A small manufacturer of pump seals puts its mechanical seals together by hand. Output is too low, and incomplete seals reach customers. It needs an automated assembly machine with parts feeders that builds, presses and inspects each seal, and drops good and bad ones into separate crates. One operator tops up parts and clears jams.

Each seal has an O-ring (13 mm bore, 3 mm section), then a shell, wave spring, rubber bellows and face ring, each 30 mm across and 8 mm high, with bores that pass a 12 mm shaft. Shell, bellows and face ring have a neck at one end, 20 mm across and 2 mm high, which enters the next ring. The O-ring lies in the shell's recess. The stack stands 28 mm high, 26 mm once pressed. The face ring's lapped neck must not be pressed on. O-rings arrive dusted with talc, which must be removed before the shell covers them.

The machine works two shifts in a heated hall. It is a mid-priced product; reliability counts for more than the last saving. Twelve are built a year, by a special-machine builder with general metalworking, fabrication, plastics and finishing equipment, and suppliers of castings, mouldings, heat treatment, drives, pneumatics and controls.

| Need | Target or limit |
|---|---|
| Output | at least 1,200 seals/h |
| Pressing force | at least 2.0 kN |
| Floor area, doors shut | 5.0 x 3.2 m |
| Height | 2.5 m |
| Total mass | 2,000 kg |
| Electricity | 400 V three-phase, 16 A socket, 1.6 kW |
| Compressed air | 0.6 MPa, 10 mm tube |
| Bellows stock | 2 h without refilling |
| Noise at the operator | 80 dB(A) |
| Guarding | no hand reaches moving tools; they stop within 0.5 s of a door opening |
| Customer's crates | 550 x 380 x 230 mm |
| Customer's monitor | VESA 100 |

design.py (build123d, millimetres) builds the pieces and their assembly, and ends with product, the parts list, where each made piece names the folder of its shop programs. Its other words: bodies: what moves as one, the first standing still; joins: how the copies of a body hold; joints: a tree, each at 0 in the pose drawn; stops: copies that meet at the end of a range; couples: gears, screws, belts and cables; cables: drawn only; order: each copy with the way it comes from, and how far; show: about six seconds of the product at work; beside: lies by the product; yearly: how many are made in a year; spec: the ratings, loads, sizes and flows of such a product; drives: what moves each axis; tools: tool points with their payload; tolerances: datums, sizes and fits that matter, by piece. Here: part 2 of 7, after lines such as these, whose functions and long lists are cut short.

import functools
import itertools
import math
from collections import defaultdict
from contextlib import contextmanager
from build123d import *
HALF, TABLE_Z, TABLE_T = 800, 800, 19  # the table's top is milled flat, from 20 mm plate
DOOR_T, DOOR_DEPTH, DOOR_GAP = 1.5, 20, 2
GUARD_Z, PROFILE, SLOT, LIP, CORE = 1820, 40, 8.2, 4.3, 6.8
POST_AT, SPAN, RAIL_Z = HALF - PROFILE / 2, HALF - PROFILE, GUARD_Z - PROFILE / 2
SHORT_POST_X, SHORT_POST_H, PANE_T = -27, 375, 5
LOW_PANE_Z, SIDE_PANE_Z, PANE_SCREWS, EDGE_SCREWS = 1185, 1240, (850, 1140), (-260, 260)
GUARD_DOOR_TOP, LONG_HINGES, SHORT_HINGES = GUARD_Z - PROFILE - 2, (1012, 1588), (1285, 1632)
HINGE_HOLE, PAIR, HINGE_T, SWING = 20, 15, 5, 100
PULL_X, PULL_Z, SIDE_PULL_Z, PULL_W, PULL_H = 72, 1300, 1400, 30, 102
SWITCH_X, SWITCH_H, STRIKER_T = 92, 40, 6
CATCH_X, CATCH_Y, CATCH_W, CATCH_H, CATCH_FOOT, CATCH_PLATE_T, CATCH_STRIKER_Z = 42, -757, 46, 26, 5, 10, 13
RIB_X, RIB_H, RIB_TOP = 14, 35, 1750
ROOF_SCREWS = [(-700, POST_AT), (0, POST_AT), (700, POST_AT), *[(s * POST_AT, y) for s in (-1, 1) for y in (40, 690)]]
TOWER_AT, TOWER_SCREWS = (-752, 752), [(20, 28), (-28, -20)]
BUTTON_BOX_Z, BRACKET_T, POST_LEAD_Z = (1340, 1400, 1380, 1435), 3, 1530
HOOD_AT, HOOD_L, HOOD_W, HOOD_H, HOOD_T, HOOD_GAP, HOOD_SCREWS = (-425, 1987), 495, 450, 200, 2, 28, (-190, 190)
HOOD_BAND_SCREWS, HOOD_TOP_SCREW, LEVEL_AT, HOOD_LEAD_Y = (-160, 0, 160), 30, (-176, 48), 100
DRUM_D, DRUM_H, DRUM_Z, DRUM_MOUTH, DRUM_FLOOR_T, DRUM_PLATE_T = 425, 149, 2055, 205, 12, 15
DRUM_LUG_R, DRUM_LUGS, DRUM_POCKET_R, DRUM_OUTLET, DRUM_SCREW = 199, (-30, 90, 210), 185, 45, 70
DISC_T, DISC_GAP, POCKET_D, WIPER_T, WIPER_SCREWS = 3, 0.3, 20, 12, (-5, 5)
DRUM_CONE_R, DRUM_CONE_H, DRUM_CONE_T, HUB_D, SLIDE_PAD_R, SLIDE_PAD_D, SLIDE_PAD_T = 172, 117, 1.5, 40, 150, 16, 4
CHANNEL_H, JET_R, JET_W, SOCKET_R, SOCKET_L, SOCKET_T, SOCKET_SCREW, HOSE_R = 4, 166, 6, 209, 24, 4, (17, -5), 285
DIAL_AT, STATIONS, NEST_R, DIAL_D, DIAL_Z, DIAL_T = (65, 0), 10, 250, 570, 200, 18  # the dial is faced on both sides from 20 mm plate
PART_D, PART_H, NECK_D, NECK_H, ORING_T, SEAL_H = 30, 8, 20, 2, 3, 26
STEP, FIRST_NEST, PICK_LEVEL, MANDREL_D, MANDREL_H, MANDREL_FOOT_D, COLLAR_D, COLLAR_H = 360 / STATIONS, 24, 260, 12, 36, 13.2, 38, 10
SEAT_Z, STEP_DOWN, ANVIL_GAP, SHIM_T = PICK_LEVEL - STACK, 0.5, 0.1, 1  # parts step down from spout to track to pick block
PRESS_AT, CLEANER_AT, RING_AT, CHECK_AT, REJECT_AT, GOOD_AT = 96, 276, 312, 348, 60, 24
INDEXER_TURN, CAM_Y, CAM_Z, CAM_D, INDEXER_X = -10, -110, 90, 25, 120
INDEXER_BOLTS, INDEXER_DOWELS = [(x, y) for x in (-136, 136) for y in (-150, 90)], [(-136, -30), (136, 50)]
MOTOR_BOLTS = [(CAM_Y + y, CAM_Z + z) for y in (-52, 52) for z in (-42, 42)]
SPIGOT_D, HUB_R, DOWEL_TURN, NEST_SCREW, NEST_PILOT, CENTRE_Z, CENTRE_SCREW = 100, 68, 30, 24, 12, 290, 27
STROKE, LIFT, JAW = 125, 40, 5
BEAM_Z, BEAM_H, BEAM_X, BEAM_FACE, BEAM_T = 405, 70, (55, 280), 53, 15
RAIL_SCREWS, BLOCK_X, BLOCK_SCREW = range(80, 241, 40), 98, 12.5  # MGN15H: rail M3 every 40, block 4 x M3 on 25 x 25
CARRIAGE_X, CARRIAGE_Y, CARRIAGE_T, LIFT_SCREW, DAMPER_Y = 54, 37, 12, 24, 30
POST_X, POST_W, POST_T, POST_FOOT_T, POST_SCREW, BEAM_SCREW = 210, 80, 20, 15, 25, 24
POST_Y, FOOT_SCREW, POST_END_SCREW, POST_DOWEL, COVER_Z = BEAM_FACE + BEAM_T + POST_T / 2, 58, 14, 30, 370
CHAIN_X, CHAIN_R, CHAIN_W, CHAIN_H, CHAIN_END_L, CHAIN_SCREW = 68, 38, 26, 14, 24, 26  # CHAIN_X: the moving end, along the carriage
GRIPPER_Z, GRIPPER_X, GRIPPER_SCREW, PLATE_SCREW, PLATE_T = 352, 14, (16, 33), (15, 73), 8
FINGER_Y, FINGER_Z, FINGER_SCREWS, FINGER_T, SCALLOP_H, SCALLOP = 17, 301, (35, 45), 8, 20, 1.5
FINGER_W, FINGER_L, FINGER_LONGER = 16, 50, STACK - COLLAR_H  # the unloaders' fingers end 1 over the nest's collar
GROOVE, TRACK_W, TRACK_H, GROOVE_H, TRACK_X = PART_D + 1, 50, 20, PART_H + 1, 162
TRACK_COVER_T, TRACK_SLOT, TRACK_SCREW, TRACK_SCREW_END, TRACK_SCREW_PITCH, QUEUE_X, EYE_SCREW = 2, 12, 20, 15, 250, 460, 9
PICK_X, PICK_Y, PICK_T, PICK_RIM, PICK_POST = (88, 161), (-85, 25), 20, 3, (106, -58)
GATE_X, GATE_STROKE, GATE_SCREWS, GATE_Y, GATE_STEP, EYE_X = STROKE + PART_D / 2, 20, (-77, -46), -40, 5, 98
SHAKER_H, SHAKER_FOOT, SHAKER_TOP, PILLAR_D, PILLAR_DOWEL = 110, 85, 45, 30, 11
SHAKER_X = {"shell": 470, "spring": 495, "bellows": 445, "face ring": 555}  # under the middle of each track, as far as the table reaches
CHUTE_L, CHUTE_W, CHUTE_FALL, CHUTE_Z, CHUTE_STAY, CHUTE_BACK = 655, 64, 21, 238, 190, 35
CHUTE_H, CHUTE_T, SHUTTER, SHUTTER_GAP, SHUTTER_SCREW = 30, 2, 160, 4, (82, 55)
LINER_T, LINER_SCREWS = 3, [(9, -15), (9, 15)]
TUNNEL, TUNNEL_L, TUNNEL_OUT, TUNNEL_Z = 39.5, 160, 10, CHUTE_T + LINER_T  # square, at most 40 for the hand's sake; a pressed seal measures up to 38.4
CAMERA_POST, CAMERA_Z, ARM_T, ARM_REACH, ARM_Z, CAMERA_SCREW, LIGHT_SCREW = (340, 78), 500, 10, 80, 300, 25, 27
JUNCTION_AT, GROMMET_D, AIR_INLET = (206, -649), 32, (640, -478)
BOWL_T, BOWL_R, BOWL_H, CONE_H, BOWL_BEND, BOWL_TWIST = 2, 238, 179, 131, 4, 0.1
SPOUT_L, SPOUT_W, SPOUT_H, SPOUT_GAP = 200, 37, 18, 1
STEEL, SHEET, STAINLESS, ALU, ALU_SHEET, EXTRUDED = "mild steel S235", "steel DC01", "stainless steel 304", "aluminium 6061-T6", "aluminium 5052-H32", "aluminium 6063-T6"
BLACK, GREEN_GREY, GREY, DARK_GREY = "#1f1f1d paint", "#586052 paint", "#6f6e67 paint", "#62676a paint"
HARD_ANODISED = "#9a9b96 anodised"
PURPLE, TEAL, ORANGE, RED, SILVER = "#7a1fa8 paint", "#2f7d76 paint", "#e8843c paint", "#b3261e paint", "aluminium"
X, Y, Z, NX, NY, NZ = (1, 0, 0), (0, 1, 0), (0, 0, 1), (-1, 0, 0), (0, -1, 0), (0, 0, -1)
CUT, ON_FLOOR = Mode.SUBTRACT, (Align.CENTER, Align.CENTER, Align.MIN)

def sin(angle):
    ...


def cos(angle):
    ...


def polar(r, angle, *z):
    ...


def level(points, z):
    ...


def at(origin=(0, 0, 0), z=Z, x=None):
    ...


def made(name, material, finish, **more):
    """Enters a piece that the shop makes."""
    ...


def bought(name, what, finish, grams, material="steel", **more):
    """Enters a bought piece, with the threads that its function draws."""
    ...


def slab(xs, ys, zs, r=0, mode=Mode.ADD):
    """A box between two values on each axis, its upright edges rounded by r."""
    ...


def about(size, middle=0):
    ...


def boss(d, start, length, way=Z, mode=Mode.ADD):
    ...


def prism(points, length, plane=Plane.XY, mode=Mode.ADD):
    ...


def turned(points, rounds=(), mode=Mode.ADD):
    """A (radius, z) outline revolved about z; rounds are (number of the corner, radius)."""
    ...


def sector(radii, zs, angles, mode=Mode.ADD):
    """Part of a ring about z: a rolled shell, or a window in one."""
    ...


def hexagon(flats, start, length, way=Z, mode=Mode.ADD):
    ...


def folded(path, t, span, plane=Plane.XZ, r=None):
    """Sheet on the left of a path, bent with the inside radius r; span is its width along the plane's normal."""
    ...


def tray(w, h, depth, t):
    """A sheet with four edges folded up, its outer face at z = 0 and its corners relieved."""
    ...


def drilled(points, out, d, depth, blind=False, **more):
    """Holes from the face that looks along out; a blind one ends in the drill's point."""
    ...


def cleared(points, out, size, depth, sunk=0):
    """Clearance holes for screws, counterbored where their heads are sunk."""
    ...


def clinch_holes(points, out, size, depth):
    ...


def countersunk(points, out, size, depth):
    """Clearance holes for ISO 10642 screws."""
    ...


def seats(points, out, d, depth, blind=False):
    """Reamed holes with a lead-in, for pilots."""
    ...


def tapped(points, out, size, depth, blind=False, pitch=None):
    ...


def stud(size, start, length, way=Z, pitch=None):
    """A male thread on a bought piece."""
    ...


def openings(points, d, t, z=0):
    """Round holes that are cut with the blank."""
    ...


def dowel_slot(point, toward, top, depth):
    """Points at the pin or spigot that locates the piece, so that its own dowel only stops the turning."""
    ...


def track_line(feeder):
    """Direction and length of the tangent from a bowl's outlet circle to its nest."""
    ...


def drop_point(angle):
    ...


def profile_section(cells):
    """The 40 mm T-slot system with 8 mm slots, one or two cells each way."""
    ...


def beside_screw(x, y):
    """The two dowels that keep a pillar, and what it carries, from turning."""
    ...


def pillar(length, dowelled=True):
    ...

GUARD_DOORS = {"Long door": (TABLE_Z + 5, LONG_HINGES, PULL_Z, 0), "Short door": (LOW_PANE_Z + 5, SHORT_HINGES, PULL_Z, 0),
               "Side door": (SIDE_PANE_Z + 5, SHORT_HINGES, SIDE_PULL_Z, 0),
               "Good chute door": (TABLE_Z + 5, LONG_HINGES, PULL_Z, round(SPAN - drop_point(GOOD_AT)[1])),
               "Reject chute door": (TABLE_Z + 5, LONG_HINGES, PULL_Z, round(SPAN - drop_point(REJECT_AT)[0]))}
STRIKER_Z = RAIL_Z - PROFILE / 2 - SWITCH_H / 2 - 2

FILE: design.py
def guard_door(name):
    """x = 0 is the hinges' line, y = 0 the table's top."""
    bottom, hinges, pull, notch = GUARD_DOORS[name]
    with BuildPart() as door:
        slab((DOOR_GAP, SPAN - DOOR_GAP), (bottom - TABLE_Z, GUARD_DOOR_TOP - TABLE_Z), (0, PANE_T), 3)
        slab(about(PULL_W + 0.4, SPAN - PULL_X), about(PULL_H + 0.4, pull - TABLE_Z), (0, PANE_T), 4, CUT)
        openings([(HINGE_HOLE, z + dz - TABLE_Z) for z in hinges for dz in (-PAIR, PAIR)], 5.5, PANE_T)
        openings([(SPAN - SWITCH_X + dx, STRIKER_Z - TABLE_Z) for dx in (-PAIR, PAIR)], 5.5, PANE_T)
        openings([(SPAN - CATCH_X + dx, bottom + CATCH_STRIKER_Z - TABLE_Z) for dx in (-PAIR, PAIR)], 5.5, PANE_T)
        if notch:
            slab(about(CHUTE_W + 70, notch), (-20, 140), (0, PANE_T), 8, CUT)
    return door.part


@made("Long door", "PC", "clear")
def make_long_door():
    return guard_door("Long door")


@made("Short door", "PC", "clear")
def make_short_door():
    return guard_door("Short door")


@made("Side door", "PC", "clear")
def make_side_door():
    return guard_door("Side door")


@made("Good chute door", "PC", "clear")
def make_good_chute_door():
    return guard_door("Good chute door")


@made("Reject chute door", "PC", "clear")
def make_reject_chute_door():
    return guard_door("Reject chute door")


RIBS = {TABLE_Z + 5: "Long door rib", LOW_PANE_Z + 5: "Short door rib", SIDE_PANE_Z + 5: "Side door rib"}  # by the door's lower edge


def door_rib(door):
    """Solvent-bonded on edge behind the door's free edge, from the catch up to the switch"""
    with BuildPart() as rib:
        slab((GUARD_DOORS[door][0] + 5 - TABLE_Z, RIB_TOP - TABLE_Z), (0, RIB_H), (0, PANE_T))
    return rib.part


@made("Long door rib", "PC", "clear")
def make_long_door_rib():
    return door_rib("Long door")


@made("Short door rib", "PC", "clear")
def make_short_door_rib():
    return door_rib("Short door")


@made("Side door rib", "PC", "clear")
def make_side_door_rib():
    return door_rib("Side door")


@bought("Door catch", "magnetic door catch and stop, 60 N", "#b0443a plastic", 60, "PA6")
def make_door_catch():
    """Holds harder than the switch, so a door that is pulled opens at the switch first; y = 0 is the line of its screws."""
    front = PANE_T + STRIKER_T - HALF - CATCH_Y
    with BuildPart() as catch:
        slab(about(CATCH_W), (front, 8), (0, CATCH_FOOT), 2)
        slab(about(CATCH_W), (front, front + 18), (0, CATCH_H), 2)
        cleared([(x, 0, CATCH_FOOT) for x in (-PAIR, PAIR)], Z, 5, CATCH_FOOT)
    return catch.part


@bought("Catch striker", "steel striker for the magnetic door catch", "#b0443a paint", 30)
def make_catch_striker():
    with BuildPart() as striker:
        slab(about(CATCH_W - 2), about(16), (0, STRIKER_T), 2)
        tapped([(x, 0, 0) for x in (-PAIR, PAIR)], NZ, 5, STRIKER_T)
    return striker.part


def catch_plate(middle):
    """Tops a post, for a catch on either side of it; its tongue lies against the low pane."""
    screws, y = sorted({s * (middle + x) for s in (-1, 1) for x in (-PAIR, PAIR)}), CATCH_Y + POST_AT
    with BuildPart() as plate:
        slab(about(2 * screws[-1] + 14), (PANE_T + 2 - PROFILE / 2, y + 9), (0, CATCH_PLATE_T), 3)
        slab(about(PROFILE), about(PROFILE), (0, CATCH_PLATE_T))
        countersunk([(0, 0, CATCH_PLATE_T)], Z, 8, CATCH_PLATE_T)
        tapped([(x, y, CATCH_PLATE_T) for x in screws], Z, 5, CATCH_PLATE_T)
    return plate.part


@made("Catch plate", STEEL, "#b0443a paint")
def make_catch_plate():
    return catch_plate(CATCH_X + SHORT_POST_X)


@made("Side catch plate", STEEL, "#b0443a paint")
def make_side_catch_plate():
    return catch_plate(CATCH_X)


@bought("Door pull", "snap-in recessed pull 40 x 112 for 5 mm panes", "#d9d9d2 plastic", 22, "ABS")
def make_door_pull():
    with BuildPart() as pull:
        slab(about(PULL_W + 10), about(PULL_H + 10), (0, 2), 4)
        slab(about(PULL_W), about(PULL_H), (-16, 0), 4)
        for side in (-1, 1):
            prism([(side * x, z) for x, z in ((PULL_W / 2, -PANE_T - 0.05), (PULL_W / 2 + 0.7, -PANE_T - 0.05), (PULL_W / 2, -PANE_T - 4))], 20, Plane.XZ.offset(-10))
        slab(about(PULL_W - 3), about(PULL_H - 3), (-14.5, 2), 2.5, CUT)
    return pull.part


@bought("Door switch", "coded safety switch with 40 N holding magnet, two channels, 24 V 3 W", "#4a4f78 plastic", 210, "PA6")
def make_door_switch():
    with BuildPart() as switch:
        slab(about(100), (PANE_T + STRIKER_T - PROFILE / 2, 22), (-SWITCH_H, 0), 3)
        cleared([(x, 0, -SWITCH_H) for x in (-PAIR, PAIR)], NZ, 5, SWITCH_H)
    return switch.part


@bought("Switch striker", "coded striker for the safety switch", "#b0443a plastic", 45)
def make_switch_striker():
    with BuildPart() as striker:
        slab(about(50), about(28), (0, STRIKER_T), 3)
        tapped([(x, 0, 0) for x in (-PAIR, PAIR)], NZ, 5, STRIKER_T)
    return striker.part


def roof_pane(rear):
    with BuildPart() as pane:
        slab(about(2 * HALF - 4), (5, HALF - 2), (0, PANE_T), 4)
        openings(ROOF_SCREWS, 5.5, PANE_T)
        if rear:
            openings([(TOWER_AT[0] + x, TOWER_AT[1] + y) for x, y in TOWER_SCREWS], 5.5, PANE_T)
            openings([TOWER_AT, DRUM_LEAD, JET_LEAD], 12, PANE_T)
            openings([polar(HOSE_R, DRUM_OUTLET)], GROMMET_D, PANE_T)
        else:
            openings([(-HOOD_LEAD[0], -HOOD_LEAD[1])], 12, PANE_T)
    return pane.part


DRUM_LEAD, JET_LEAD, HOOD_LEAD = (0, 70), polar(JET_R, DRUM_OUTLET), (-745, HOOD_AT[0] - HOOD_LEAD_Y, GUARD_Z + 35)


@made("Front roof pane", "PC", "clear")
def make_front_roof_pane():
    return roof_pane(False)


@made("Rear roof pane", "PC", "clear")
def make_rear_roof_pane():
    return roof_pane(True)


TOWER = "tower light 24 V 5 W, red, amber and green"


@bought("Tower light foot", TOWER, "#e4e4e0 paint", 220, "aluminium")
def make_tower_light_foot():
    with BuildPart() as foot:
        turned([(5, 0), (41, 0), (41, 5), (24, 5), (22, 20), (22, 130), (0, 130), (0, 30), (5, 30)])
        cleared(level(TOWER_SCREWS, 5), Z, 5, 5)
    return foot.part


def tower_lens():
    with BuildPart() as lens:
        turned([(0, 0), (28, 0), (29, 1), (29, 41), (28, 42), (0, 42)])
    return lens.part


@bought("Green lens", TOWER, "#2f8f35 plastic", 60, "PC")
def make_green_lens():
    return tower_lens()


@bought("Amber lens", TOWER, "#e0934e plastic", 60, "PC")
def make_amber_lens():
    return tower_lens()


@bought("Red lens", TOWER, "#cf2b25 plastic", 60, "PC")
def make_red_lens():
    return tower_lens()


@bought("Tower light cap", TOWER, "#efefea plastic", 20, "ABS")
def make_tower_light_cap():
    with BuildPart() as cap:
        turned([(0, 0), (29, 0), (29, 16), (0, 16)], [(2, 5)])
        boss(9, (0, 0, 16), 2)  # the screw that holds the lenses together
        hexagon(3, (0, 0, 18), 2, NZ, CUT)
    return cap.part


BOX_BEND, BOX_SCREW, BOX_SHIFT = 24, (22, 45), 5  # bracket: from the slot to the bend, box screws, middle of the box


@made("Button box bracket", SHEET, "zinc steel")
def make_button_box_bracket():
    """x = 0 is the post's slot, y = 0 its face."""
    with BuildPart() as bracket:
        folded([(-12, -BRACKET_T), (BOX_BEND, -BRACKET_T), (BOX_BEND + 34 * cos(45), 34 * sin(45) - BRACKET_T)], BRACKET_T, about(110), Plane.XY)
        cleared([(0, -BRACKET_T, z) for z in (-PAIR, PAIR)], NY, 5, BRACKET_T)
        along = BOX_SCREW[0] * cos(45)
        clinch_holes([(BOX_BEND + along, along - BRACKET_T, s * BOX_SCREW[1]) for s in (-1, 1)], polar(1, -45, 0), 4, BRACKET_T)
    return bracket.part


BUTTON_BOX = "button station with start button and two-channel stop button, 24 V"


@bought("Button box", BUTTON_BOX, "#d9780f plastic", 170, "ABS")
def make_button_box():
    with BuildPart() as box:
        slab(about(70), about(125), (0, 55), 4)
        cleared([(BOX_SCREW[0] - BOX_SHIFT, s * BOX_SCREW[1], 55) for s in (-1, 1)], Z, 4, 55, 16)
    return box.part


@bought("Box start button", BUTTON_BOX, "#55b04a plastic", 30, "ABS")
def make_box_start_button():
    with BuildPart() as button:
        turned([(0, 0), (14, 0), (14, 8), (10, 42), (13, 44), (13, 58), (0, 60)])
        slab(about(32), about(40), (0, 2), 3)  # legend plate
    return button.part


@bought("Box stop button", BUTTON_BOX, "#c0148c plastic", 35, "ABS")
def make_box_stop_button():
    with BuildPart() as button:
        turned([(0, 0), (14, 0), (14, 20), (20, 26), (20, 36), (0, 40)])
    return button.part


@made("Hood", ALU_SHEET, "#625f73 paint")
def make_hood():
    """Shades the level sensor over the covered bowl; drawn on its back, with the guard at +x."""
    with BuildPart() as hood:
        tray(HOOD_L, HOOD_W, HOOD_H, HOOD_T)
        slab(about(212, -60), about(200, -33), (0, HOOD_T), 3, CUT)
        boss(90, (-55, HOOD_W / 2, HOOD_H / 2), HOOD_T, NY, CUT)
        openings([(LEVEL_AT[0], LEVEL_AT[1] + y) for y in (-PAIR, PAIR)], 4.5, HOOD_T)
        for y in HOOD_SCREWS:
            cleared([(HOOD_L / 2, y, z) for z in (HOOD_TOP_SCREW, HOOD_AT[1] - RAIL_Z)], X, 5, HOOD_T)
        boss(GROMMET_D, (HOOD_L / 2, HOOD_LEAD_Y, HOOD_AT[1] - HOOD_LEAD[2]), HOOD_T, NX, CUT)
        clinch_holes([(x, HOOD_W / 2, HOOD_H - 12) for x in HOOD_BAND_SCREWS], Y, 4, HOOD_T)
        clinch_holes([(-HOOD_L / 2, y, HOOD_H - 12) for y in HOOD_BAND_SCREWS], NX, 4, HOOD_T)
    return hood.part


@made("Hood band", ALU_SHEET, "#9aa0c0 paint")
def make_hood_band():
    with BuildPart() as band:
        slab(about(HOOD_W - 10), about(24), (0, HOOD_T), 2)
        openings([(x, 0) for x in HOOD_BAND_SCREWS], 4.5, HOOD_T)
    return band.part


@made("Hood corner", ALU_SHEET, "#625f73 paint")
def make_hood_corner():  # ties two walls together from inside
    with BuildPart() as corner:
        folded([(0, 22), (0, 0), (22, 0)], HOOD_T, (3 * HOOD_T, HOOD_H), Plane.XY)
    return corner.part


@made("Hood bracket", ALU, SILVER)
def make_hood_bracket():  # z as on the hood
    rail = HOOD_AT[1] - RAIL_Z
    with BuildPart() as bracket:
        slab(about(HOOD_GAP), about(30), (HOOD_TOP_SCREW - 15, rail + PROFILE / 2))
        tapped([(-HOOD_GAP / 2, 0, HOOD_TOP_SCREW)], NX, 5, 12, True)
        cleared([(-HOOD_GAP / 2, 0, rail)], NX, 5, HOOD_GAP)
    return bracket.part


@bought("Level sensor", "laser distance sensor 24 V 1 W", "#26324d plastic", 90, "ABS")
def make_level_sensor():
    with BuildPart() as sensor:
        slab(about(50), about(24), (0, 50), 3)
        boss(16, (0, 0, 50), 3)
        tapped([(x, 0, 0) for x in (-PAIR, PAIR)], NZ, 4, 9, True)
    return sensor.part


# ------------------------------------------------------------------ drum: a pocketed disc takes one O-ring at a time to the outlet
CORES = [(x, y) for x in (-20, 20) for y in (-20, 20)]
DRUM_COLUMN_Z = GUARD_Z + PANE_T + DRUM_PLATE_T
DRUM_IN, DRUM_MOTOR_SCREW, DRUM_HUB_SCREW, DRUM_SHAFT_D, DRUM_LUG_W = DRUM_D - 4, 15.5, 14, 8, 12
DISC_Z, HUB_H = DRUM_FLOOR_T + DISC_GAP, DRUM_CONE_H + 0.2
SLIDE_PADS, OUTLET_WAY = [polar(SLIDE_PAD_R, DRUM_OUTLET + a) for a in range(30, 360, 60)], polar(1, DRUM_OUTLET, 0)
DRUM_SOCKET = at(polar(SOCKET_R, DRUM_OUTLET, DRUM_FLOOR_T - CHANNEL_H / 2), OUTLET_WAY)
WIPER_Z, WIPER_R = DISC_Z + DISC_T + 0.5, DRUM_IN / 2 - 0.1


def socket_screws(place, z=0):
    return [tuple((place * Pos(s * SOCKET_SCREW[0], SOCKET_SCREW[1], z)).position) for s in (-1, 1)]


@made("Drum foot", ALU, BLACK)
def make_drum_foot():
    with BuildPart() as plate:
        slab(about(180), about(80), (0, DRUM_PLATE_T))
        cleared([(x, 0, DRUM_PLATE_T) for x in (-DRUM_SCREW, DRUM_SCREW)], Z, 5, DRUM_PLATE_T)
        cleared(level(CORES, 0), NZ, 8, DRUM_PLATE_T, 9)
    return plate.part


@made("Drum column", EXTRUDED, SILVER)
def make_drum_column():
    length = DRUM_Z - DRUM_COLUMN_Z
    with BuildPart() as column:
        extrude(profile_section(2), length)
        tapped(level(CORES, 0), NZ, 8, 22)
        tapped(level(CORES, length), Z, 8, 22)
        drilled([(0, PROFILE, 60)], Y, 10, 19)  # for the motor's lead
    return column.part


@made("Drum floor", ALU, BLACK)
def make_drum_floor():
    """An O-ring drops flat from its pocket into the channel, which the disc roofs, and a jet blows it out to the hose"""
    outlet = Plane.XY.rotated((0, 0, DRUM_OUTLET))
    with BuildPart() as floor:
        with BuildSketch(outlet):
            Circle(DRUM_IN / 2 - 0.1)
            with Locations((SOCKET_R, 0)):
                Rectangle(10, 80, align=(Align.MIN, Align.CENTER), mode=CUT)
        extrude(amount=DRUM_FLOOR_T)
        with BuildSketch(outlet.offset(DRUM_FLOOR_T)):
            SlotCenterPoint((SOCKET_R, 0), (DRUM_POCKET_R, 0), POCKET_D)
            SlotCenterPoint((DRUM_POCKET_R, 0), (JET_R, 0), JET_W)
        extrude(amount=-CHANNEL_H, mode=CUT)
        openings([(0, 0)], 13, DRUM_FLOOR_T)
        cleared(level(CORES, DRUM_FLOOR_T), Z, 8, DRUM_FLOOR_T, 8.5)
        cleared([(x, 0, DRUM_FLOOR_T) for x in (-DRUM_MOTOR_SCREW, DRUM_MOTOR_SCREW)], Z, 3, DRUM_FLOOR_T, 4)
        drilled(level(SLIDE_PADS, DRUM_FLOOR_T), Z, SLIDE_PAD_D, SLIDE_PAD_T - DISC_GAP, flat=True)
        tapped([(*JET_LEAD, 0)], NZ, 5, DRUM_FLOOR_T - CHANNEL_H)
        tapped(socket_screws(DRUM_SOCKET), OUTLET_WAY, 4, 10, True)
    return floor.part


@bought("Slide pad", "push-in slide pad 16 x 4, PTFE", "white plastic", 2, "PTFE")
def make_slide_pad():  # six carry the disc and its load
    with BuildPart() as pad:
        turned([(0, 0), (SLIDE_PAD_D / 2 - 0.5, 0), (SLIDE_PAD_D / 2 + 0.02, 0.5), (SLIDE_PAD_D / 2 + 0.02, SLIDE_PAD_T), (0, SLIDE_PAD_T)])
    return pad.part


@bought("Air jet", "push-in fitting M5 for 4 mm tube, bore 2.5", "nickel", 4, "brass")
def make_air_jet():
    with BuildPart() as jet:
        stud(5, (0, 0, 0), 5)
        hexagon(8, (0, 0, 0), 4, NZ)
        boss(8, (0, 0, -4), 12, NZ)
        boss(2.5, (0, 0, -16), 21, mode=CUT)
    return jet.part


@made("Drum shell", ALU_SHEET, "#7d1d1c paint", inside=BLACK)
def make_drum_shell():
    """Its seam, on x, is put at the rear."""
    with BuildPart() as shell:
        sector((DRUM_IN / 2, DRUM_D / 2), (0, DRUM_H), (0.05, 359.95))
        sector((SOCKET_R, DRUM_D), (0, DISC_Z + DISC_T), about(13, DRUM_OUTLET + 270), CUT)  # for the hose's socket
        for a in (DRUM_OUTLET - 90 + turn for turn in WIPER_SCREWS):
            cleared([polar(DRUM_D / 2, a, WIPER_Z + WIPER_T / 2)], polar(1, a, 0), 4, 2.5)
    return shell.part


@made("Drum lug", ALU, "#7d1d1c paint")
def make_drum_lug():
    with BuildPart() as lug:
        slab((-7, DRUM_IN / 2 - DRUM_LUG_R - 0.1), about(DRUM_LUG_W), (0, 6))
        tapped([(0, 0, 6)], Z, 5, 6)
    return lug.part


@made("Drum lid", ALU_SHEET, "#6a6a72 paint")
def make_drum_lid():
    with BuildPart() as lid:
        boss(DRUM_D, (0, 0, 0), 5)
        openings([(0, 0)], DRUM_MOUTH, 5)
        openings([polar(DRUM_LUG_R, a) for a in DRUM_LUGS], 5.5, 5)
    return lid.part


DRUM_MOTOR = "stepper motor with 37 mm planetary gearbox, absolute encoder and driver, 24 V 18 W, 10 rpm, 3 N m"


@bought("Drum motor", DRUM_MOTOR, "zinc steel", 480)
def make_drum_motor():
    bore = DRUM_SHAFT_D / 2 + 0.05
    with BuildPart() as motor:
        turned([(bore, 0), (18.5, 0), (18.5, -48), (17, -48), (17, -115), (0, -115), (0, -20.1), (6.1, -20.1), (6.1, -15.9), (bore, -15.9)])
        tapped([(x, 0, 0) for x in (-DRUM_MOTOR_SCREW, DRUM_MOTOR_SCREW)], Z, 3, 6, True)
    return motor.part


@bought("Drum motor shaft", DRUM_MOTOR, "steel", 25)
def make_drum_motor_shaft():
    r = DRUM_SHAFT_D / 2 - 0.01
    with BuildPart() as shaft:
        turned([(0, -20), (6, -20), (6, -16), (r, -16), (r, 33.5), (r - 0.5, 34), (0, 34)])
        slab(about(DRUM_SHAFT_D), (DRUM_SHAFT_D / 2 - 0.5, DRUM_SHAFT_D), (14, 34), mode=CUT)
    return shaft.part


@made("Pocket disc", ALU_SHEET, "black anodised")
def make_pocket_disc():
    with BuildPart() as disc:
        boss(DRUM_IN - 4, (0, 0, 0), DISC_T)
        openings([polar(DRUM_POCKET_R, DRUM_OUTLET + a) for a in range(0, 360, 30)], POCKET_D, DISC_T)
        openings([(0, 0)], DRUM_SHAFT_D + 0.5, DISC_T)
        with BuildSketch(), PolarLocations(DRUM_LUG_R + 12, len(DRUM_LUGS), DRUM_LUGS[0]):
            RectangleRounded(40, DRUM_LUG_W + 2, 2)  # lets the disc pass the lid's lugs, and is too narrow for an O-ring
        extrude(amount=DISC_T, mode=CUT)
        countersunk([(x, 0, 0) for x in (-DRUM_HUB_SCREW, DRUM_HUB_SCREW)], NZ, 4, DISC_T)
    return disc.part


DRUM_CONE_INSIDE = [(0, 0), (HUB_D / 2 + 2, 0), (DRUM_CONE_R, DRUM_CONE_H)]


@made("Drum cone", ALU_SHEET, "black anodised")
def make_drum_cone():
    """Sheds the O-rings from under the mouth onto the ring of pockets, at 38 degrees; drawn point down"""
    (flat, _), (rim, high), t = *DRUM_CONE_INSIDE[1:], DRUM_CONE_T
    slope = math.degrees(math.atan2(high, rim - flat))
    outside = [(rim + t * sin(slope), high - t * cos(slope)), (flat + t * sin(slope / 2) / cos(slope / 2), -t), (0, -t)]
    with BuildPart() as cone:
        turned(DRUM_CONE_INSIDE + outside, [(1, BOWL_BEND), (4, BOWL_BEND + t)])
        cleared([(0, 0, 0)], Z, 6, t)
    return cone.part


@made("Outlet wiper", ALU, "black anodised")
def make_outlet_wiper():  # roofs the outlet, so that only the O-ring in the pocket gets there
    with BuildPart() as wiper:
        sector((DRUM_CONE_R + 2, WIPER_R), (0, WIPER_T), (-9, 9))
        for a in WIPER_SCREWS:
            tapped([polar(WIPER_R, a, WIPER_T / 2)], polar(1, a, 0), 4, 10, True)
    return wiper.part


HUB_BORE_H = 22


@made("Disc hub", ALU, "black anodised")
def make_disc_hub():
    with BuildPart() as hub:
        boss(HUB_D, (0, 0, 0), HUB_H)
        drilled([(0, 0, 0)], NZ, DRUM_SHAFT_D, HUB_BORE_H, True, ream=True)
        tapped([(0, 0, HUB_H)], Z, 6, 14, True)
        tapped([(x, 0, 0) for x in (-DRUM_HUB_SCREW, DRUM_HUB_SCREW)], NZ, 4, 15, True)
        tapped([(0, HUB_D / 2, 8)], Y, 4, HUB_D / 2 - 3)
    return hub.part


@bought("Hose socket", "flange socket for profile feed hose, passage 20 x 4", "#8a8c8e plastic", 6, "acetal (POM)")
def make_hose_socket():  # the hose keeps an O-ring flat all the way
    with BuildPart() as socket:
        slab(about(44), (-10, 5), (0, SOCKET_T), 1)
        slab(about(POCKET_D + 6), about(CHANNEL_H + 6), (SOCKET_T, SOCKET_L), 2)
        slab(about(POCKET_D), about(CHANNEL_H), (0, SOCKET_L), mode=CUT)
        cleared(socket_screws(Location(), SOCKET_T), Z, 4, SOCKET_T)
    return socket.part


# ------------------------------------------------------------------ indexer and dial
INDEXER = "globoidal cam indexer, a reducer of 10 stops, 110 mm centres, oil bath"
TURRET_BEARINGS, CAM_BEARINGS = (20, 148), (-105, 88)


@bought("Indexer housing", INDEXER, "#8d8f8a paint", 44000, "cast iron")
def make_indexer_housing():
    with BuildPart() as housing:
        slab(about(300), (-175, 115), (0, 20), 12)
        slab(about(2 * INDEXER_X), (-178, 115), (0, 170), 6)
        boss(200, (0, 0, 170), 10)
        slab(about(210), (-160, 100), (20, 170 - 4), 8, CUT)
        boss(110.2, (0, 0, 160), 20, mode=CUT)
        boss(70, (0, 0, 20), CENTRE_Z - 20)  # fixed tube through the output
        boss(38, (0, 0, 20), CENTRE_Z - 20, mode=CUT)
        boss(CAM_D + 0.1, (-INDEXER_X, CAM_Y, CAM_Z), 2 * INDEXER_X, X, CUT)
        cleared(level(INDEXER_BOLTS, 20), Z, 12, 20)
        drilled(level(INDEXER_DOWELS, 20), Z, 8, 20)
        tapped([(INDEXER_X, y, z) for y, z in MOTOR_BOLTS], X, 8, 15)
        tapped([(0, y, CENTRE_Z) for y in (-CENTRE_SCREW, CENTRE_SCREW)], Z, 6, 14, True)
        hexagon(22, (0, 115, 36), 10, Y)  # drain plug
        hexagon(22, (-80, -140, 170), 16)  # breather
    return housing.part


@bought("Indexer turret", INDEXER, "steel", 9500)
def make_indexer_turret():
    with BuildPart() as turret:
        turned([(35.1, 20.1), (55, 20.1), (55, 68), (65, 68), (65, 112), (55, 112), (55, 181), (85, 181), (85, DIAL_Z),
                (SPIGOT_D / 2 - 0.02, DIAL_Z), (SPIGOT_D / 2 - 0.02, DIAL_Z + 9), (SPIGOT_D / 2 - 1, DIAL_Z + 10), (35.1, DIAL_Z + 10)])
        for k in range(STATIONS):  # needle followers
            boss(22, polar(60, k * STEP, CAM_Z), 25, polar(1, k * STEP, 0))
        tapped([polar(HUB_R, a, DIAL_Z) for a in range(0, 360, 60)], Z, 8, 19)
        drilled([polar(HUB_R, DOWEL_TURN, DIAL_Z)], Z, 8, 12)
    return turret.part


@bought("Turret bearing", INDEXER, "steel", 800)
def make_turret_bearing():  # taper rollers
    with BuildPart() as bearing:
        turned([(55.05, 0), (72, 0), (72, 18), (55.05, 18)])
    return bearing.part


@bought("Cam bearing", INDEXER, "steel", 180)
def make_cam_bearing():  # taper rollers
    with BuildPart() as bearing:
        turned([(CAM_D / 2 + 0.05, 0), (26, 0), (26, 17), (CAM_D / 2 + 0.05, 17)])
    return bearing.part


@bought("Camshaft", INDEXER, "steel", 3200)
def make_camshaft():  # along z, its hourglass cam drawn without the rib
    throat, wide = -CAM_Y - 87, -CAM_Y - math.sqrt(87 ** 2 - 45 ** 2)
    with BuildPart() as shaft:
        with BuildSketch(Plane.XZ):
            with BuildLine():
                Polyline((wide, 45), (CAM_D / 2, 45), (CAM_D / 2, 185), (0, 185), (0, -175), (CAM_D / 2, -175), (CAM_D / 2, -45), (wide, -45))
                ThreePointArc((wide, -45), (throat, 0), (wide, 45))
            make_face()
        revolve()
        slab(about(8), (9, 15.5), (135, 180))  # key DIN 6885, 8 x 7
        slab((11.5, 14), about(16), (-175, -150), mode=CUT)
    return shaft.part


GEARMOTOR = "three-phase geared motor 400 V 0.25 kW with 4 N m spring brake, 1400 rpm, 20:1, hollow shaft 25"


@bought("Gearmotor", GEARMOTOR, "#6d7078 paint", 12500, "aluminium")
def make_gearmotor():  # along z from its flange
    with BuildPart() as motor:
        slab(about(128), about(106), (0, 12), 8)
        turned([(0, 12), (50, 12), (50, 110), (56, 116), (56, 250), (59, 250), (59, 345), (0, 345)], [(6, 12)])
        with Locations((0, 0, 125)), PolarLocations(57, 20):
            Box(5, 3, 115, align=ON_FLOOR)
        slab(about(70), (50, 92), (135, 215), 6)
        boss(40.1, (0, 0, 0), 72, mode=CUT)
        cleared([(y - CAM_Y, z - CAM_Z, 12) for y, z in MOTOR_BOLTS], Z, 8, 12)
    return motor.part


@bought("Gearmotor output", GEARMOTOR, "steel", 500)
def make_gearmotor_output():
    with BuildPart() as sleeve:
        turned([(CAM_D / 2 + 0.01, 0.1), (20, 0.1), (20, 71.9), (CAM_D / 2 + 0.01, 71.9)])
        slab(about(8.04), (0, 15.8), (0, 72), mode=CUT)
    return sleeve.part


@made("Cycle cam", STEEL, "blackened steel")
def make_cycle_cam():  # its lobe marks the dwell
    with BuildPart() as cam:
        boss(52, (0, 0, 0), 12)
        sector((20, 34), (0, 12), (135, 225))
        drilled([(0, 0, 12)], Z, CAM_D, 12, ream=True)
        tapped([(26, 0, 6)], X, 6, 15)
    return cam.part


CYCLE_X, CYCLE_Y, CYCLE_SCREWS = -164, CAM_Y - 60, (20, 39)


@made("Cycle switch bracket", SHEET, "zinc steel")
def make_cycle_switch_bracket():
    with BuildPart() as bracket:
        folded([(0, CAM_Z + 16), (0, 0), (50, 0)], BRACKET_T, about(25))
        cleared([(x, 0, BRACKET_T) for x in CYCLE_SCREWS], Z, 6, BRACKET_T)
        drilled([(0, 0, CAM_Z)], NX, 12.5, BRACKET_T)
    return bracket.part


@bought("Cycle switch", "inductive proximity switch M12x1, 4 mm range, 24 V PNP", "nickel", 30, "brass")
def make_cycle_switch():
    with BuildPart() as switch:
        hexagon(17, (0, 0, 0), 4)
        boss(11, (0, 0, 4), 24)
        stud(12, (0, 0, 0), 27, NZ, 1)
    return switch.part


@bought("Switch nut", "thin nut M12x1 for a proximity switch", "nickel", 4, "brass")
def make_switch_nut():
    with BuildPart() as nut:
        hexagon(17, (0, 0, 0), 4)
        tapped([(0, 0, 4)], Z, 12, 4, pitch=1)
    return nut.part


NEST_ANGLES = [FIRST_NEST + k * STEP for k in range(STATIONS)]
DIAL_SLOT = polar(HUB_R, DOWEL_TURN + INDEXER_TURN), (0, 0)


@made("Dial", ALU, "#b9bab6 anodised")
def make_dial():
    with BuildPart() as dial:
        boss(DIAL_D, (0, 0, 0), DIAL_T)
        openings([(0, 0)], SPIGOT_D, DIAL_T)
        cleared([polar(HUB_R, a + INDEXER_TURN, DIAL_T) for a in range(0, 360, 60)], Z, 8, DIAL_T)
        dowel_slot(*DIAL_SLOT, DIAL_T, DIAL_T)
        seats([polar(NEST_R, a, DIAL_T) for a in NEST_ANGLES], Z, NEST_PILOT, DIAL_T)
        tapped([tuple((Rot(0, 0, a) * Pos(NEST_R, y, DIAL_T)).position) for a in NEST_ANGLES for y in (-NEST_SCREW, NEST_SCREW)], Z, 5, DIAL_T)
    return dial.part


NEST_H, NEST_FLANGE, MANDREL_R, MANDREL_FOOT_R, COLLAR_R = SEAT_Z - DIAL_Z - DIAL_T, 10, MANDREL_D / 2, MANDREL_FOOT_D / 2, PART_D / 2 + 0.2
NEST_BODY_R = COLLAR_R + 0.02
NEST_PROFILE = [(0, -10), (5.3, -10), (NEST_PILOT / 2 - 0.015, -9.3), (NEST_PILOT / 2 - 0.015, -0.6), (NEST_PILOT / 2 + 0.6, 0), (31, 0), (32, 1), (32, NEST_FLANGE - 1),
                (31, NEST_FLANGE), (NEST_BODY_R + 0.6, NEST_FLANGE), (NEST_BODY_R, NEST_FLANGE + 0.6), (NEST_BODY_R, NEST_H - 0.5), (NEST_BODY_R - 0.5, NEST_H),
                (MANDREL_FOOT_R + 0.5, NEST_H), (MANDREL_FOOT_R, NEST_H + 0.5), (MANDREL_FOOT_R, NEST_H + 2.5), (MANDREL_R, NEST_H + 4.5),
                (MANDREL_R, NEST_H + MANDREL_H - 6), (MANDREL_R - 3, NEST_H + MANDREL_H), (0, NEST_H + MANDREL_H)]


@made("Nest", "tool steel O1", "steel")
def make_nest():  # the seal is built on its mandrel, whose foot stretches the O-ring and so holds it under the cleaner
    with BuildPart() as nest:
        turned(NEST_PROFILE)
        cleared([(0, y, NEST_FLANGE) for y in (-NEST_SCREW, NEST_SCREW)], Z, 5, NEST_FLANGE)
    return nest.part

COLLAR_L = NEST_H - NEST_FLANGE + COLLAR_H
COLLAR_PROFILE = [(COLLAR_R + 1, 0), (COLLAR_D / 2 - 0.5, 0), (COLLAR_D / 2, 0.5), (COLLAR_D / 2, COLLAR_L - 0.5), (COLLAR_D / 2 - 0.5, COLLAR_L),
                  (COLLAR_R + 2, COLLAR_L), (COLLAR_R, COLLAR_L - 3), (COLLAR_R, 1)]


@made("Nest collar", "steel C45", "blackened steel")
def make_nest_collar():  # centres shell and spring while the dial indexes; the bellows sits on the mandrel, the face ring on its neck
    with BuildPart() as collar:
        turned(COLLAR_PROFILE)
    return collar.part


@made("Centre disc", ALU, "#c4c4d0 anodised")
def make_centre_disc():
    with BuildPart() as disc:
        boss(180, (0, 0, 0), ARM_T)
        cleared([(0, y, ARM_T) for y in (-CENTRE_SCREW, CENTRE_SCREW)], Z, 6, ARM_T)
    return disc.part


# ------------------------------------------------------------------ transfer units
POST_H = BEAM_Z + BEAM_H / 2 - POST_FOOT_T
BEAM_HOLES = [(x, z) for x in (-POST_SCREW, POST_SCREW) for z in (-BEAM_SCREW, BEAM_SCREW)]
CHAIN_FIXED_X, CHAIN_Y, CHAIN_Z = CARRIAGE_X + CHAIN_X + STROKE // 2 + 1, BEAM_FACE + BEAM_T / 2, BEAM_Z + BEAM_H / 2
CHAIN_TOP = CHAIN_Z + 2 * CHAIN_R + CHAIN_H


@made("Transfer foot", ALU, SILVER)
def make_transfer_foot():
    with BuildPart() as foot:
        slab(about(140), about(60), (0, POST_FOOT_T))
        cleared([(x, 0, POST_FOOT_T) for x in (-FOOT_SCREW, FOOT_SCREW)], Z, 8, POST_FOOT_T)
        cleared([(x, 0, 0) for x in (-POST_END_SCREW, POST_END_SCREW)], NZ, 8, POST_FOOT_T, 8.5)
        drilled([(x, 0, POST_FOOT_T) for x in (-POST_DOWEL, POST_DOWEL)], Z, 6, POST_FOOT_T, ream=True)
    return foot.part


@made("Transfer post", ALU, SILVER)
def make_transfer_post():
    with BuildPart() as post:
        slab(about(POST_W), about(POST_T), (0, POST_H))
        cleared([(x, POST_T / 2, BEAM_Z - POST_FOOT_T + z) for x, z in BEAM_HOLES], Y, 6, POST_T)
        tapped([(x, POST_T / 2, COVER_Z - POST_FOOT_T - 20) for x in (-POST_SCREW, POST_SCREW)], Y, 5, POST_T)
        tapped([(x, 0, 0) for x in (-POST_END_SCREW, POST_END_SCREW)], NZ, 8, 18, True)
        drilled([(x, 0, 0) for x in (-POST_DOWEL, POST_DOWEL)], NZ, 6, 15, True, ream=True)
    return post.part


@made("Transfer beam", ALU, SILVER)
def make_transfer_beam():
    """x as at the station; the rail lies on z = BEAM_T."""
    with BuildPart() as beam:
        slab(BEAM_X, about(BEAM_H), (0, BEAM_T))
        tapped([(POST_X + x, y, BEAM_T) for x, y in BEAM_HOLES], Z, 6, BEAM_T)
        tapped([(x, 0, BEAM_T) for x in RAIL_SCREWS], Z, 3, 8, True)
        tapped([(BEAM_X[1], y, BEAM_T / 2) for y in (-BEAM_SCREW, BEAM_SCREW)], X, 6, 16, True)
        for side in (-1, 1):  # either edge may be the upper one
            tapped([(CHAIN_FIXED_X, side * BEAM_H / 2, BEAM_T / 2)], (0, side, 0), 4, 8, True)
    return beam.part


@made("Cylinder bracket", ALU, SILVER)
def make_cylinder_bracket():
    """x as the station's y."""
    with BuildPart() as bracket:
        slab((-22, BEAM_FACE + BEAM_T), about(BEAM_H), (0, CARRIAGE_T))
        drilled([(0, 0, CARRIAGE_T)], Z, 22.2, CARRIAGE_T, ream=True)  # cylinder nose M22 x 1.5, ISO 6432
        tapped([(DAMPER_Y, 0, CARRIAGE_T)], Z, 10, CARRIAGE_T, pitch=1)
        cleared([(BEAM_FACE + BEAM_T / 2, y, CARRIAGE_T) for y in (-BEAM_SCREW, BEAM_SCREW)], Z, 6, CARRIAGE_T)
    return bracket.part


CARRIAGE_LEGS, CARRIAGE_SCREWS = (75, 60), [(BLOCK_X - CARRIAGE_X + x, z) for x in (-BLOCK_SCREW, BLOCK_SCREW) for z in (-BLOCK_SCREW, BLOCK_SCREW)]


@made("Carriage", ALU, "#3d5fa0 anodised", threads=[{"male": False, "d": 8, "pitch": 1.25, "from": (CARRIAGE_T, CARRIAGE_Y, 0), "to": (0, CARRIAGE_Y, 0)}])
def make_carriage():
    """An angle with its corner on z; the long leg lies on the guide block."""
    with BuildPart() as carriage:
        slab((0, CARRIAGE_LEGS[0]), (0, CARRIAGE_T), about(BEAM_H))
        slab((0, CARRIAGE_T), (0, CARRIAGE_LEGS[1]), about(BEAM_H))
        cleared([(x, 0, z) for x, z in CARRIAGE_SCREWS], NY, 3, CARRIAGE_T)
        cleared([(0, CARRIAGE_Y, z) for z in (-LIFT_SCREW, LIFT_SCREW)], NX, 5, CARRIAGE_T)
        tapped([(0, CARRIAGE_Y, 0)], NX, 8, CARRIAGE_T)
        tapped([(CHAIN_X, CARRIAGE_T, z) for z in (-CHAIN_SCREW, CHAIN_SCREW)], Y, 4, CARRIAGE_T)
    return carriage.part


@made("Chain bracket", SHEET, "zinc steel")
def make_chain_bracket():
    """Takes the moving end of the energy chain; y and z as at the station."""
    y, top = CARRIAGE_Y - CARRIAGE_T, CHAIN_TOP
    with BuildPart() as bracket:
        folded([(y, BEAM_Z - BEAM_H / 2), (y, top), (CHAIN_Y + CHAIN_W / 2, top)], BRACKET_T, about(14), Plane.YZ)
        cleared([(0, y, BEAM_Z + z) for z in (-CHAIN_SCREW, CHAIN_SCREW)], Y, 4, BRACKET_T)
        tapped([(0, CHAIN_Y, top)], NZ, 4, BRACKET_T)
    return bracket.part


@bought("Chain end", "end link of an energy chain 10 x 21 inside, bend radius 38", "#3a3c40 plastic", 4, "PA6")
def make_chain_end():
    with BuildPart() as link:
        slab(about(CHAIN_END_L), about(CHAIN_W), (0, CHAIN_H))
        slab(about(CHAIN_END_L), about(CHAIN_W - 5), (2, CHAIN_H), mode=CUT)
        cleared([(0, 0, 2)], Z, 4, 2)
    return link.part


GUIDE, RAIL_H = "linear ball guide MGN15H, rail 200 long, with wipers", 10


def rail_outline(play):
    half = [(7.5 + play, 0), (7.5 + play, 5 - play), (6 + play, 6.5), (7.5 + play, 8 - play), (7.5 + play, RAIL_H + play)]
    return half + [(-y, z) for y, z in half[::-1]]


@bought("Guide rail", GUIDE, "steel", 220)
def make_guide_rail():
    with BuildPart() as rail:
        prism(rail_outline(0), RAIL_SCREWS[-1] - RAIL_SCREWS[0] + 40, Plane.YZ.offset(RAIL_SCREWS[0] - 20))
        cleared([(x, 0, RAIL_H) for x in RAIL_SCREWS], Z, 3, RAIL_H)
        openings([(x, 0) for x in RAIL_SCREWS], 6, 4.5, RAIL_H - 4.5)
    return rail.part


@bought("Guide block", GUIDE, "steel", 90)
def make_guide_block():
    high = BEAM_FACE - CARRIAGE_Y
    with BuildPart() as block:
        slab(about(58), about(32), (4, high))
        prism(rail_outline(0.03), 60, Plane.YZ.offset(-30), CUT)
        tapped([(x, y, high) for x in (-BLOCK_SCREW, BLOCK_SCREW) for y in (-BLOCK_SCREW, BLOCK_SCREW)], Z, 3, 4, True)
    return block.part


SLIDE_CYLINDER = "round air cylinder ISO 6432, 20 x 125, with adjustable cushions at both ends and two magnetic switches"
ROD_TIP = CARRIAGE_X + STROKE + 2 - BEAM_X[1] - CARRIAGE_T


@bought("Slide cylinder", SLIDE_CYLINDER, "stainless steel", 260, "aluminium")
def make_slide_cylinder():
    """z = 0 is the shoulder that bears on the bracket."""
    with BuildPart() as cylinder:
        turned([(0, 0), (14, 0), (14, 20), (11, 20), (11, STROKE + 45), (14, STROKE + 45), (14, STROKE + 65), (0, STROKE + 65)])
        stud(22, (0, 0, 0), 19, NZ, 1.5)
        boss(8.06, (0, 0, -19), 50, mode=CUT)
        boss(20, (0, 0, 25), STROKE + 12, mode=CUT)
    return cylinder.part


@bought("Slide rod", SLIDE_CYLINDER, "chrome", 110)
def make_slide_rod():
    with BuildPart() as rod:
        stud(8, (0, 0, ROD_TIP + 24), 24, NZ)
        boss(7.98, (0, 0, ROD_TIP + 24), STROKE + 1 - ROD_TIP)
        boss(19.94, (0, 0, STROKE + 25), 12)
    return rod.part


@bought("Shock absorber", "shock absorber M10x1 with stop collar", RED, 35)
def make_shock_absorber():
    with BuildPart() as damper:
        hexagon(13, (0, 0, 0), 4)
        boss(10, (0, 0, 4), 40)
        stud(10, (0, 0, 0), 24, NZ, 1)
        boss(8, (0, 0, -24), BEAM_X[1] + CARRIAGE_T - 24 - CARRIAGE_X - STROKE - CARRIAGE_LEGS[0], NZ)
    return damper.part


LIFT_TABLE, LIFT_BACK = "slide-table air cylinder, twin bore 12 x 40, with two magnetic switches", (GRIPPER_X + PLATE_T + 10, CARRIAGE_X)


@bought("Lift body", LIFT_TABLE, SILVER, 260, "aluminium")
def make_lift_body():
    """x as at the station, z = 0 at the beam's middle."""
    with BuildPart() as body:
        slab(LIFT_BACK, about(50), about(90), 2)
        slab((LIFT_BACK[0], LIFT_BACK[0] + 4), about(12), (-35, -5 + LIFT), mode=CUT)
        slab((LIFT_BACK[0] + 4, LIFT_BACK[0] + 9), about(22), (-35, -5 + LIFT), mode=CUT)
        tapped([(CARRIAGE_X, 0, z) for z in (-LIFT_SCREW, LIFT_SCREW)], X, 5, 9, True)
    return body.part


@bought("Lift table", LIFT_TABLE, "steel", 170)
def make_lift_table():
    with BuildPart() as table:
        slab((GRIPPER_X + PLATE_T, LIFT_BACK[0] - 0.05), about(50), about(90), 1)
        slab((LIFT_BACK[0] - 1, LIFT_BACK[0] + 5), about(11.92), (LIFT - 35, LIFT - 5))
        slab((LIFT_BACK[0] + 4.04, LIFT_BACK[0] + 8.96), about(21.92), (LIFT - 35, LIFT - 5))
        tapped([(GRIPPER_X + PLATE_T, s * PLATE_SCREW[0], GRIPPER_Z + PLATE_SCREW[1] - BEAM_Z) for s in (-1, 1)], NX, 5, 9.95)
    return table.part


@made("Gripper plate", ALU, SILVER)
def make_gripper_plate():
    with BuildPart() as plate:
        slab(about(50), (0, 95), (0, PLATE_T))
        tapped([(s * GRIPPER_SCREW[0], GRIPPER_SCREW[1], PLATE_T) for s in (-1, 1)], Z, 5, PLATE_T)
        cleared([(s * PLATE_SCREW[0], PLATE_SCREW[1], PLATE_T) for s in (-1, 1)], Z, 5, PLATE_T)
    return plate.part


GRIPPER = "gripper air cylinder, bore 20, parallel jaws coupled by rack and pinion, with magnetic switch"


@bought("Gripper body", GRIPPER, "#3a3b40 anodised", 190, "aluminium")
def make_gripper_body():
    with BuildPart() as body:
        slab(about(2 * GRIPPER_X), about(50), (0, 55), 2)
        for side in (-1, 1):
            slab(about(10.08), (side * (7 - JAW), side * 19), (0, 4), mode=CUT)
            slab(about(16.08), (side * (7 - JAW), side * 19), (4, 10), mode=CUT)
        slab(about(8.4), about(38), (10, 14.2), mode=CUT)
        cleared([(-GRIPPER_X, s * GRIPPER_SCREW[0], GRIPPER_SCREW[1]) for s in (-1, 1)], NX, 5, 2 * GRIPPER_X)
    return body.part


@bought("Gripper jaw", GRIPPER, "steel", 25)
def make_gripper_jaw():
    with BuildPart() as jaw:
        slab(about(10), (FINGER_Y - 8, FINGER_Y), (-22, 5))
        slab(about(16), (7, 19), (4.04, 9.96))
        slab((0.3, 4), (7, 19), (9, 12))
        slab((0.3, 4), (-8, 19), (10.5, 14))
        tapped([(0, FINGER_Y, FINGER_Z + z - GRIPPER_Z) for z in FINGER_SCREWS], Y, 4, 8)
    return jaw.part


def finger(longer):
    with BuildPart() as bar:
        slab(about(FINGER_W), (0, FINGER_T), (0, FINGER_L + longer))
        boss(PART_D, (0, SCALLOP - PART_D / 2, 0), SCALLOP_H, mode=CUT)
        cleared([(0, FINGER_T, z + longer) for z in FINGER_SCREWS], Y, 4, FINGER_T)
    return bar.part


@made("Finger", "steel C45", "blackened steel")
def make_finger():
    return finger(0)


@made("Long finger", "steel C45", "blackened steel")
def make_long_finger():  # reaches down to the seal on its seat
    return finger(FINGER_LONGER)


@made("Hose cover", SHEET, ORANGE)
def make_hose_cover():
    with BuildPart() as cover:
        folded([(50, 0), (0, 0), (0, -32)], 1.5, about(220), Plane.YZ)
        for x in (-POST_SCREW, POST_SCREW):
            boss(5.5, (x, 0, -20), 1.5, Y, CUT)
    return cover.part


# ------------------------------------------------------------------ tracks, pick blocks, chutes
def track_length(feeder):
    return math.floor(track_line(feeder)[1] - SPOUT_L - SPOUT_GAP - TRACK_X)


def cover_holes(feeder):
    """The last one holds the queue's sensor too."""
    run = track_length(feeder) - 2 * TRACK_SCREW_END
    gaps = math.ceil(run / TRACK_SCREW_PITCH)
    return [(TRACK_SCREW_END + round(k * run / gaps), y) for k in range(gaps + 1) for y in (-TRACK_SCREW, TRACK_SCREW)] + [(QUEUE_X - TRACK_X, TRACK_SCREW)]


def track(feeder):
    floor = TRACK_H - GROOVE_H
    with BuildPart() as bar:
        slab((0, track_length(feeder)), about(TRACK_W), (0, TRACK_H))
        slab((0, track_length(feeder)), about(GROOVE), (floor, TRACK_H), mode=CUT)
        cleared([(SHAKER_X[feeder] - TRACK_X + x, 0, floor) for x in (-SHAKER_TOP, SHAKER_TOP)], Z, 5, floor, 5.5)
        tapped(level(cover_holes(feeder), TRACK_H), Z, 4, 8, True)
    return bar.part


def track_cover(feeder):
    """Lies 1 over the parts, so that none rides on another; a jam is cleared through its slot."""
    length = track_length(feeder)
    with BuildPart() as cover:
        with BuildSketch(), Locations((length / 2, 0)):
            Rectangle(length, TRACK_W)
            SlotOverall(length - 2 * TRACK_SCREW_END, TRACK_SLOT, mode=CUT)
        extrude(amount=TRACK_COVER_T)
        openings(cover_holes(feeder), 4.5, TRACK_COVER_T)
        openings([(QUEUE_X - TRACK_X, TRACK_SCREW - EYE_SCREW)], 4, TRACK_COVER_T)
    return cover.part


@made("Shell track", ALU, HARD_ANODISED)
def make_shell_track():
    return track("shell")


@made("Spring track", ALU, HARD_ANODISED)
def make_spring_track():
    return track("spring")


@made("Bellows track", ALU, HARD_ANODISED)
def make_bellows_track():
    return track("bellows")


@made("Face ring track", ALU, HARD_ANODISED)
def make_face_ring_track():
    return track("face ring")


@made("Shell track cover", ALU_SHEET, "#3a3b40 anodised")
def make_shell_track_cover():
    return track_cover("shell")


@made("Spring track cover", ALU_SHEET, "#3a3b40 anodised")
def make_spring_track_cover():
    return track_cover("spring")


@made("Bellows track cover", ALU_SHEET, "#3a3b40 anodised")
def make_bellows_track_cover():
    return track_cover("bellows")


@made("Face ring track cover", ALU_SHEET, "#3a3b40 anodised")
def make_face_ring_track_cover():
    return track_cover("face ring")


TRACK_Z, PICK_Z = PICK_LEVEL + STEP_DOWN + GROOVE_H - TRACK_H, PICK_LEVEL + PICK_RIM - PICK_T


@bought("Linear vibrator", "linear feeder drive 230 V 40 W, 50 Hz, with amplitude control, for tracks to 2 kg", "#b9b56a paint", 3400)
def make_linear_vibrator():
    """Conveys toward +x: its leaves lean against the feed."""
    with BuildPart() as drive:
        slab(about(200), about(56), (0, 20), 4)
        slab((-44, 62), about(50), (20, 44))
        slab((-30, 30), about(44), (44, 84), 6)
        slab((-68, 55), about(44), (SHAKER_H - 18, SHAKER_H))
        for x in (-47, 73):
            prism([(x, 20), (x + 3, 20), (x - 20, SHAKER_H - 4), (x - 23, SHAKER_H - 4)], 40, Plane.XZ.offset(-20))
        cleared([(x, 0, 20) for x in (-SHAKER_FOOT, SHAKER_FOOT)], Z, 8, 20)
        tapped([(x, 0, SHAKER_H) for x in (-SHAKER_TOP, SHAKER_TOP)], Z, 5, 12, True)
    return drive.part


@made("Vibrator pillar", ALU, SILVER)
def make_vibrator_pillar():
    return pillar(TRACK_Z - SHAKER_H, dowelled=False)


@made("Pick pillar", ALU, SILVER)
def make_pick_pillar():
    return pillar(PICK_Z)


@made("Pick block", ALU, "#55575a anodised")
def make_pick_block():
    """Holds the first part of the queue under the gripper; x and y as at the station"""
    with BuildPart() as block:
        slab(PICK_X, PICK_Y, (0, PICK_T))
        slab((STROKE, PICK_X[1]), about(GROOVE), (PICK_T - PICK_RIM, PICK_T), mode=CUT)
        openings([(STROKE, 0)], GROOVE, PICK_RIM, PICK_T - PICK_RIM)
        slab(about(FINGER_W + 2, STROKE), PICK_Y, (PICK_T - PICK_RIM, PICK_T), mode=CUT)
        slab(PICK_X, (PICK_Y[0], GATE_Y + 2), (GATE_SEAT, PICK_T), mode=CUT)
        cleared([(*PICK_POST, GATE_SEAT)], Z, 8, GATE_SEAT, 9)
        drilled(level(beside_screw(*PICK_POST), GATE_SEAT), Z, 4, GATE_SEAT, ream=True)
        tapped([(GATE_X + x, y, GATE_SEAT) for x, y in zip((-8, 8), GATE_SCREWS)], Z, 4, GATE_SEAT)
        tapped([(EYE_X, EYE_SCREW, PICK_T)], Z, 4, PICK_T)
    return block.part


# The pin runs 6 over the floor into the nip between the first two parts, and ends 10 from the track's middle.
GATE, GATE_SEAT = "pin cylinder 10 x 20, single-acting, with magnetic switch", PICK_T - GATE_STEP


@bought("Escapement cylinder", GATE, SILVER, 45, "aluminium")
def make_escapement_cylinder():
    with BuildPart() as cylinder:
        slab(about(26), (GATE_Y - 43, GATE_Y), (0, 16), 2)
        boss(10, (0, GATE_Y - 36, 8), GATE_STROKE + 5, Y, CUT)
        boss(5.06, (0, GATE_Y - 12, 8), 12, Y, CUT)
        cleared([(x, y, 16) for x, y in zip((-8, 8), GATE_SCREWS)], Z, 4, 16)
    return cylinder.part


@bought("Escapement pin", GATE, "chrome", 10)
def make_escapement_pin():
    with BuildPart() as pin:
        boss(9.94, (0, GATE_Y - 36, 8), 5, Y)
        boss(5, (0, GATE_Y - 31, 8), 41, Y)
    return pin.part


@bought("Part sensor", "fibre-optic part sensor 24 V", "#2f9a5a plastic", 20, "ABS")
def make_part_sensor():
    with BuildPart() as sensor:
        slab(about(14), (-6, 15), (0, 12), 2)
        cleared([(0, EYE_SCREW, 12)], Z, 4, 12)
    return sensor.part


@made("Chute", STAINLESS, "stainless steel")
def make_chute():
    with BuildPart() as chute:
        folded([(-CHUTE_W / 2, CHUTE_H), (-CHUTE_W / 2, 0), (CHUTE_W / 2, 0), (CHUTE_W / 2, CHUTE_H)], CHUTE_T, (0, CHUTE_L), Plane.YZ)
        clinch_holes(level(LINER_SCREWS, CHUTE_T), Z, 4, CHUTE_T)
    return chute.part


@made("Chute liner", "HDPE", "#dcdcd2 plastic")
def make_chute_liner():  # a dry seal slides on it from 12 degrees; held at its top only, so that it can stretch
    with BuildPart() as liner:
        slab((0, CHUTE_L), about(CHUTE_W - 4 * CHUTE_T), (0, LINER_T))
        openings(LINER_SCREWS, 4.5, LINER_T)
    return liner.part


def chute_floor(x):
    return CHUTE_Z - x * sin(CHUTE_FALL) / cos(CHUTE_FALL)


SHUTTER_X = {angle: round(HALF - PANE_T - SHUTTER_GAP + CHUTE_BACK - drop_point(angle)[k]) for k, angle in enumerate((GOOD_AT, REJECT_AT))}


def chute_guard(angle):
    """Stands behind the door's notch, close round the chute and its tunnel. x points inward"""
    x = SHUTTER_X[angle]
    with BuildPart() as guard:
        folded([(0, SHUTTER), (0, 0), (SHUTTER_SCREW[0] + 14, 0)], 2, about(SHUTTER))
        slab((0, 2), about(CHUTE_W + 0.6), (chute_floor(x) - 0.02, chute_floor(x - 2) + (TUNNEL_Z + TUNNEL + CHUTE_T + 0.02) / cos(CHUTE_FALL)), mode=CUT)
        openings([(SHUTTER_SCREW[0], s * SHUTTER_SCREW[1]) for s in (-1, 1)], 6.6, 2)
    return guard.part


@made("Good chute guard", STAINLESS, "stainless steel")
def make_good_chute_guard():
    return chute_guard(GOOD_AT)


@made("Reject chute guard", STAINLESS, "stainless steel")
def make_reject_chute_guard():
    return chute_guard(REJECT_AT)


TUNNEL_TURN = math.degrees(math.asin((CHUTE_W / 2 - 2 * CHUTE_T - TUNNEL / 2 - 0.03) / TUNNEL_L))  # from the chute's sides to the tunnel's mouth


@made("Tunnel lid", STAINLESS, "stainless steel")
def make_tunnel_lid():
    with BuildPart() as lid:
        slab((-TUNNEL_L, 0), about(CHUTE_W - 2 * CHUTE_T), (0, CHUTE_T))
    return lid.part
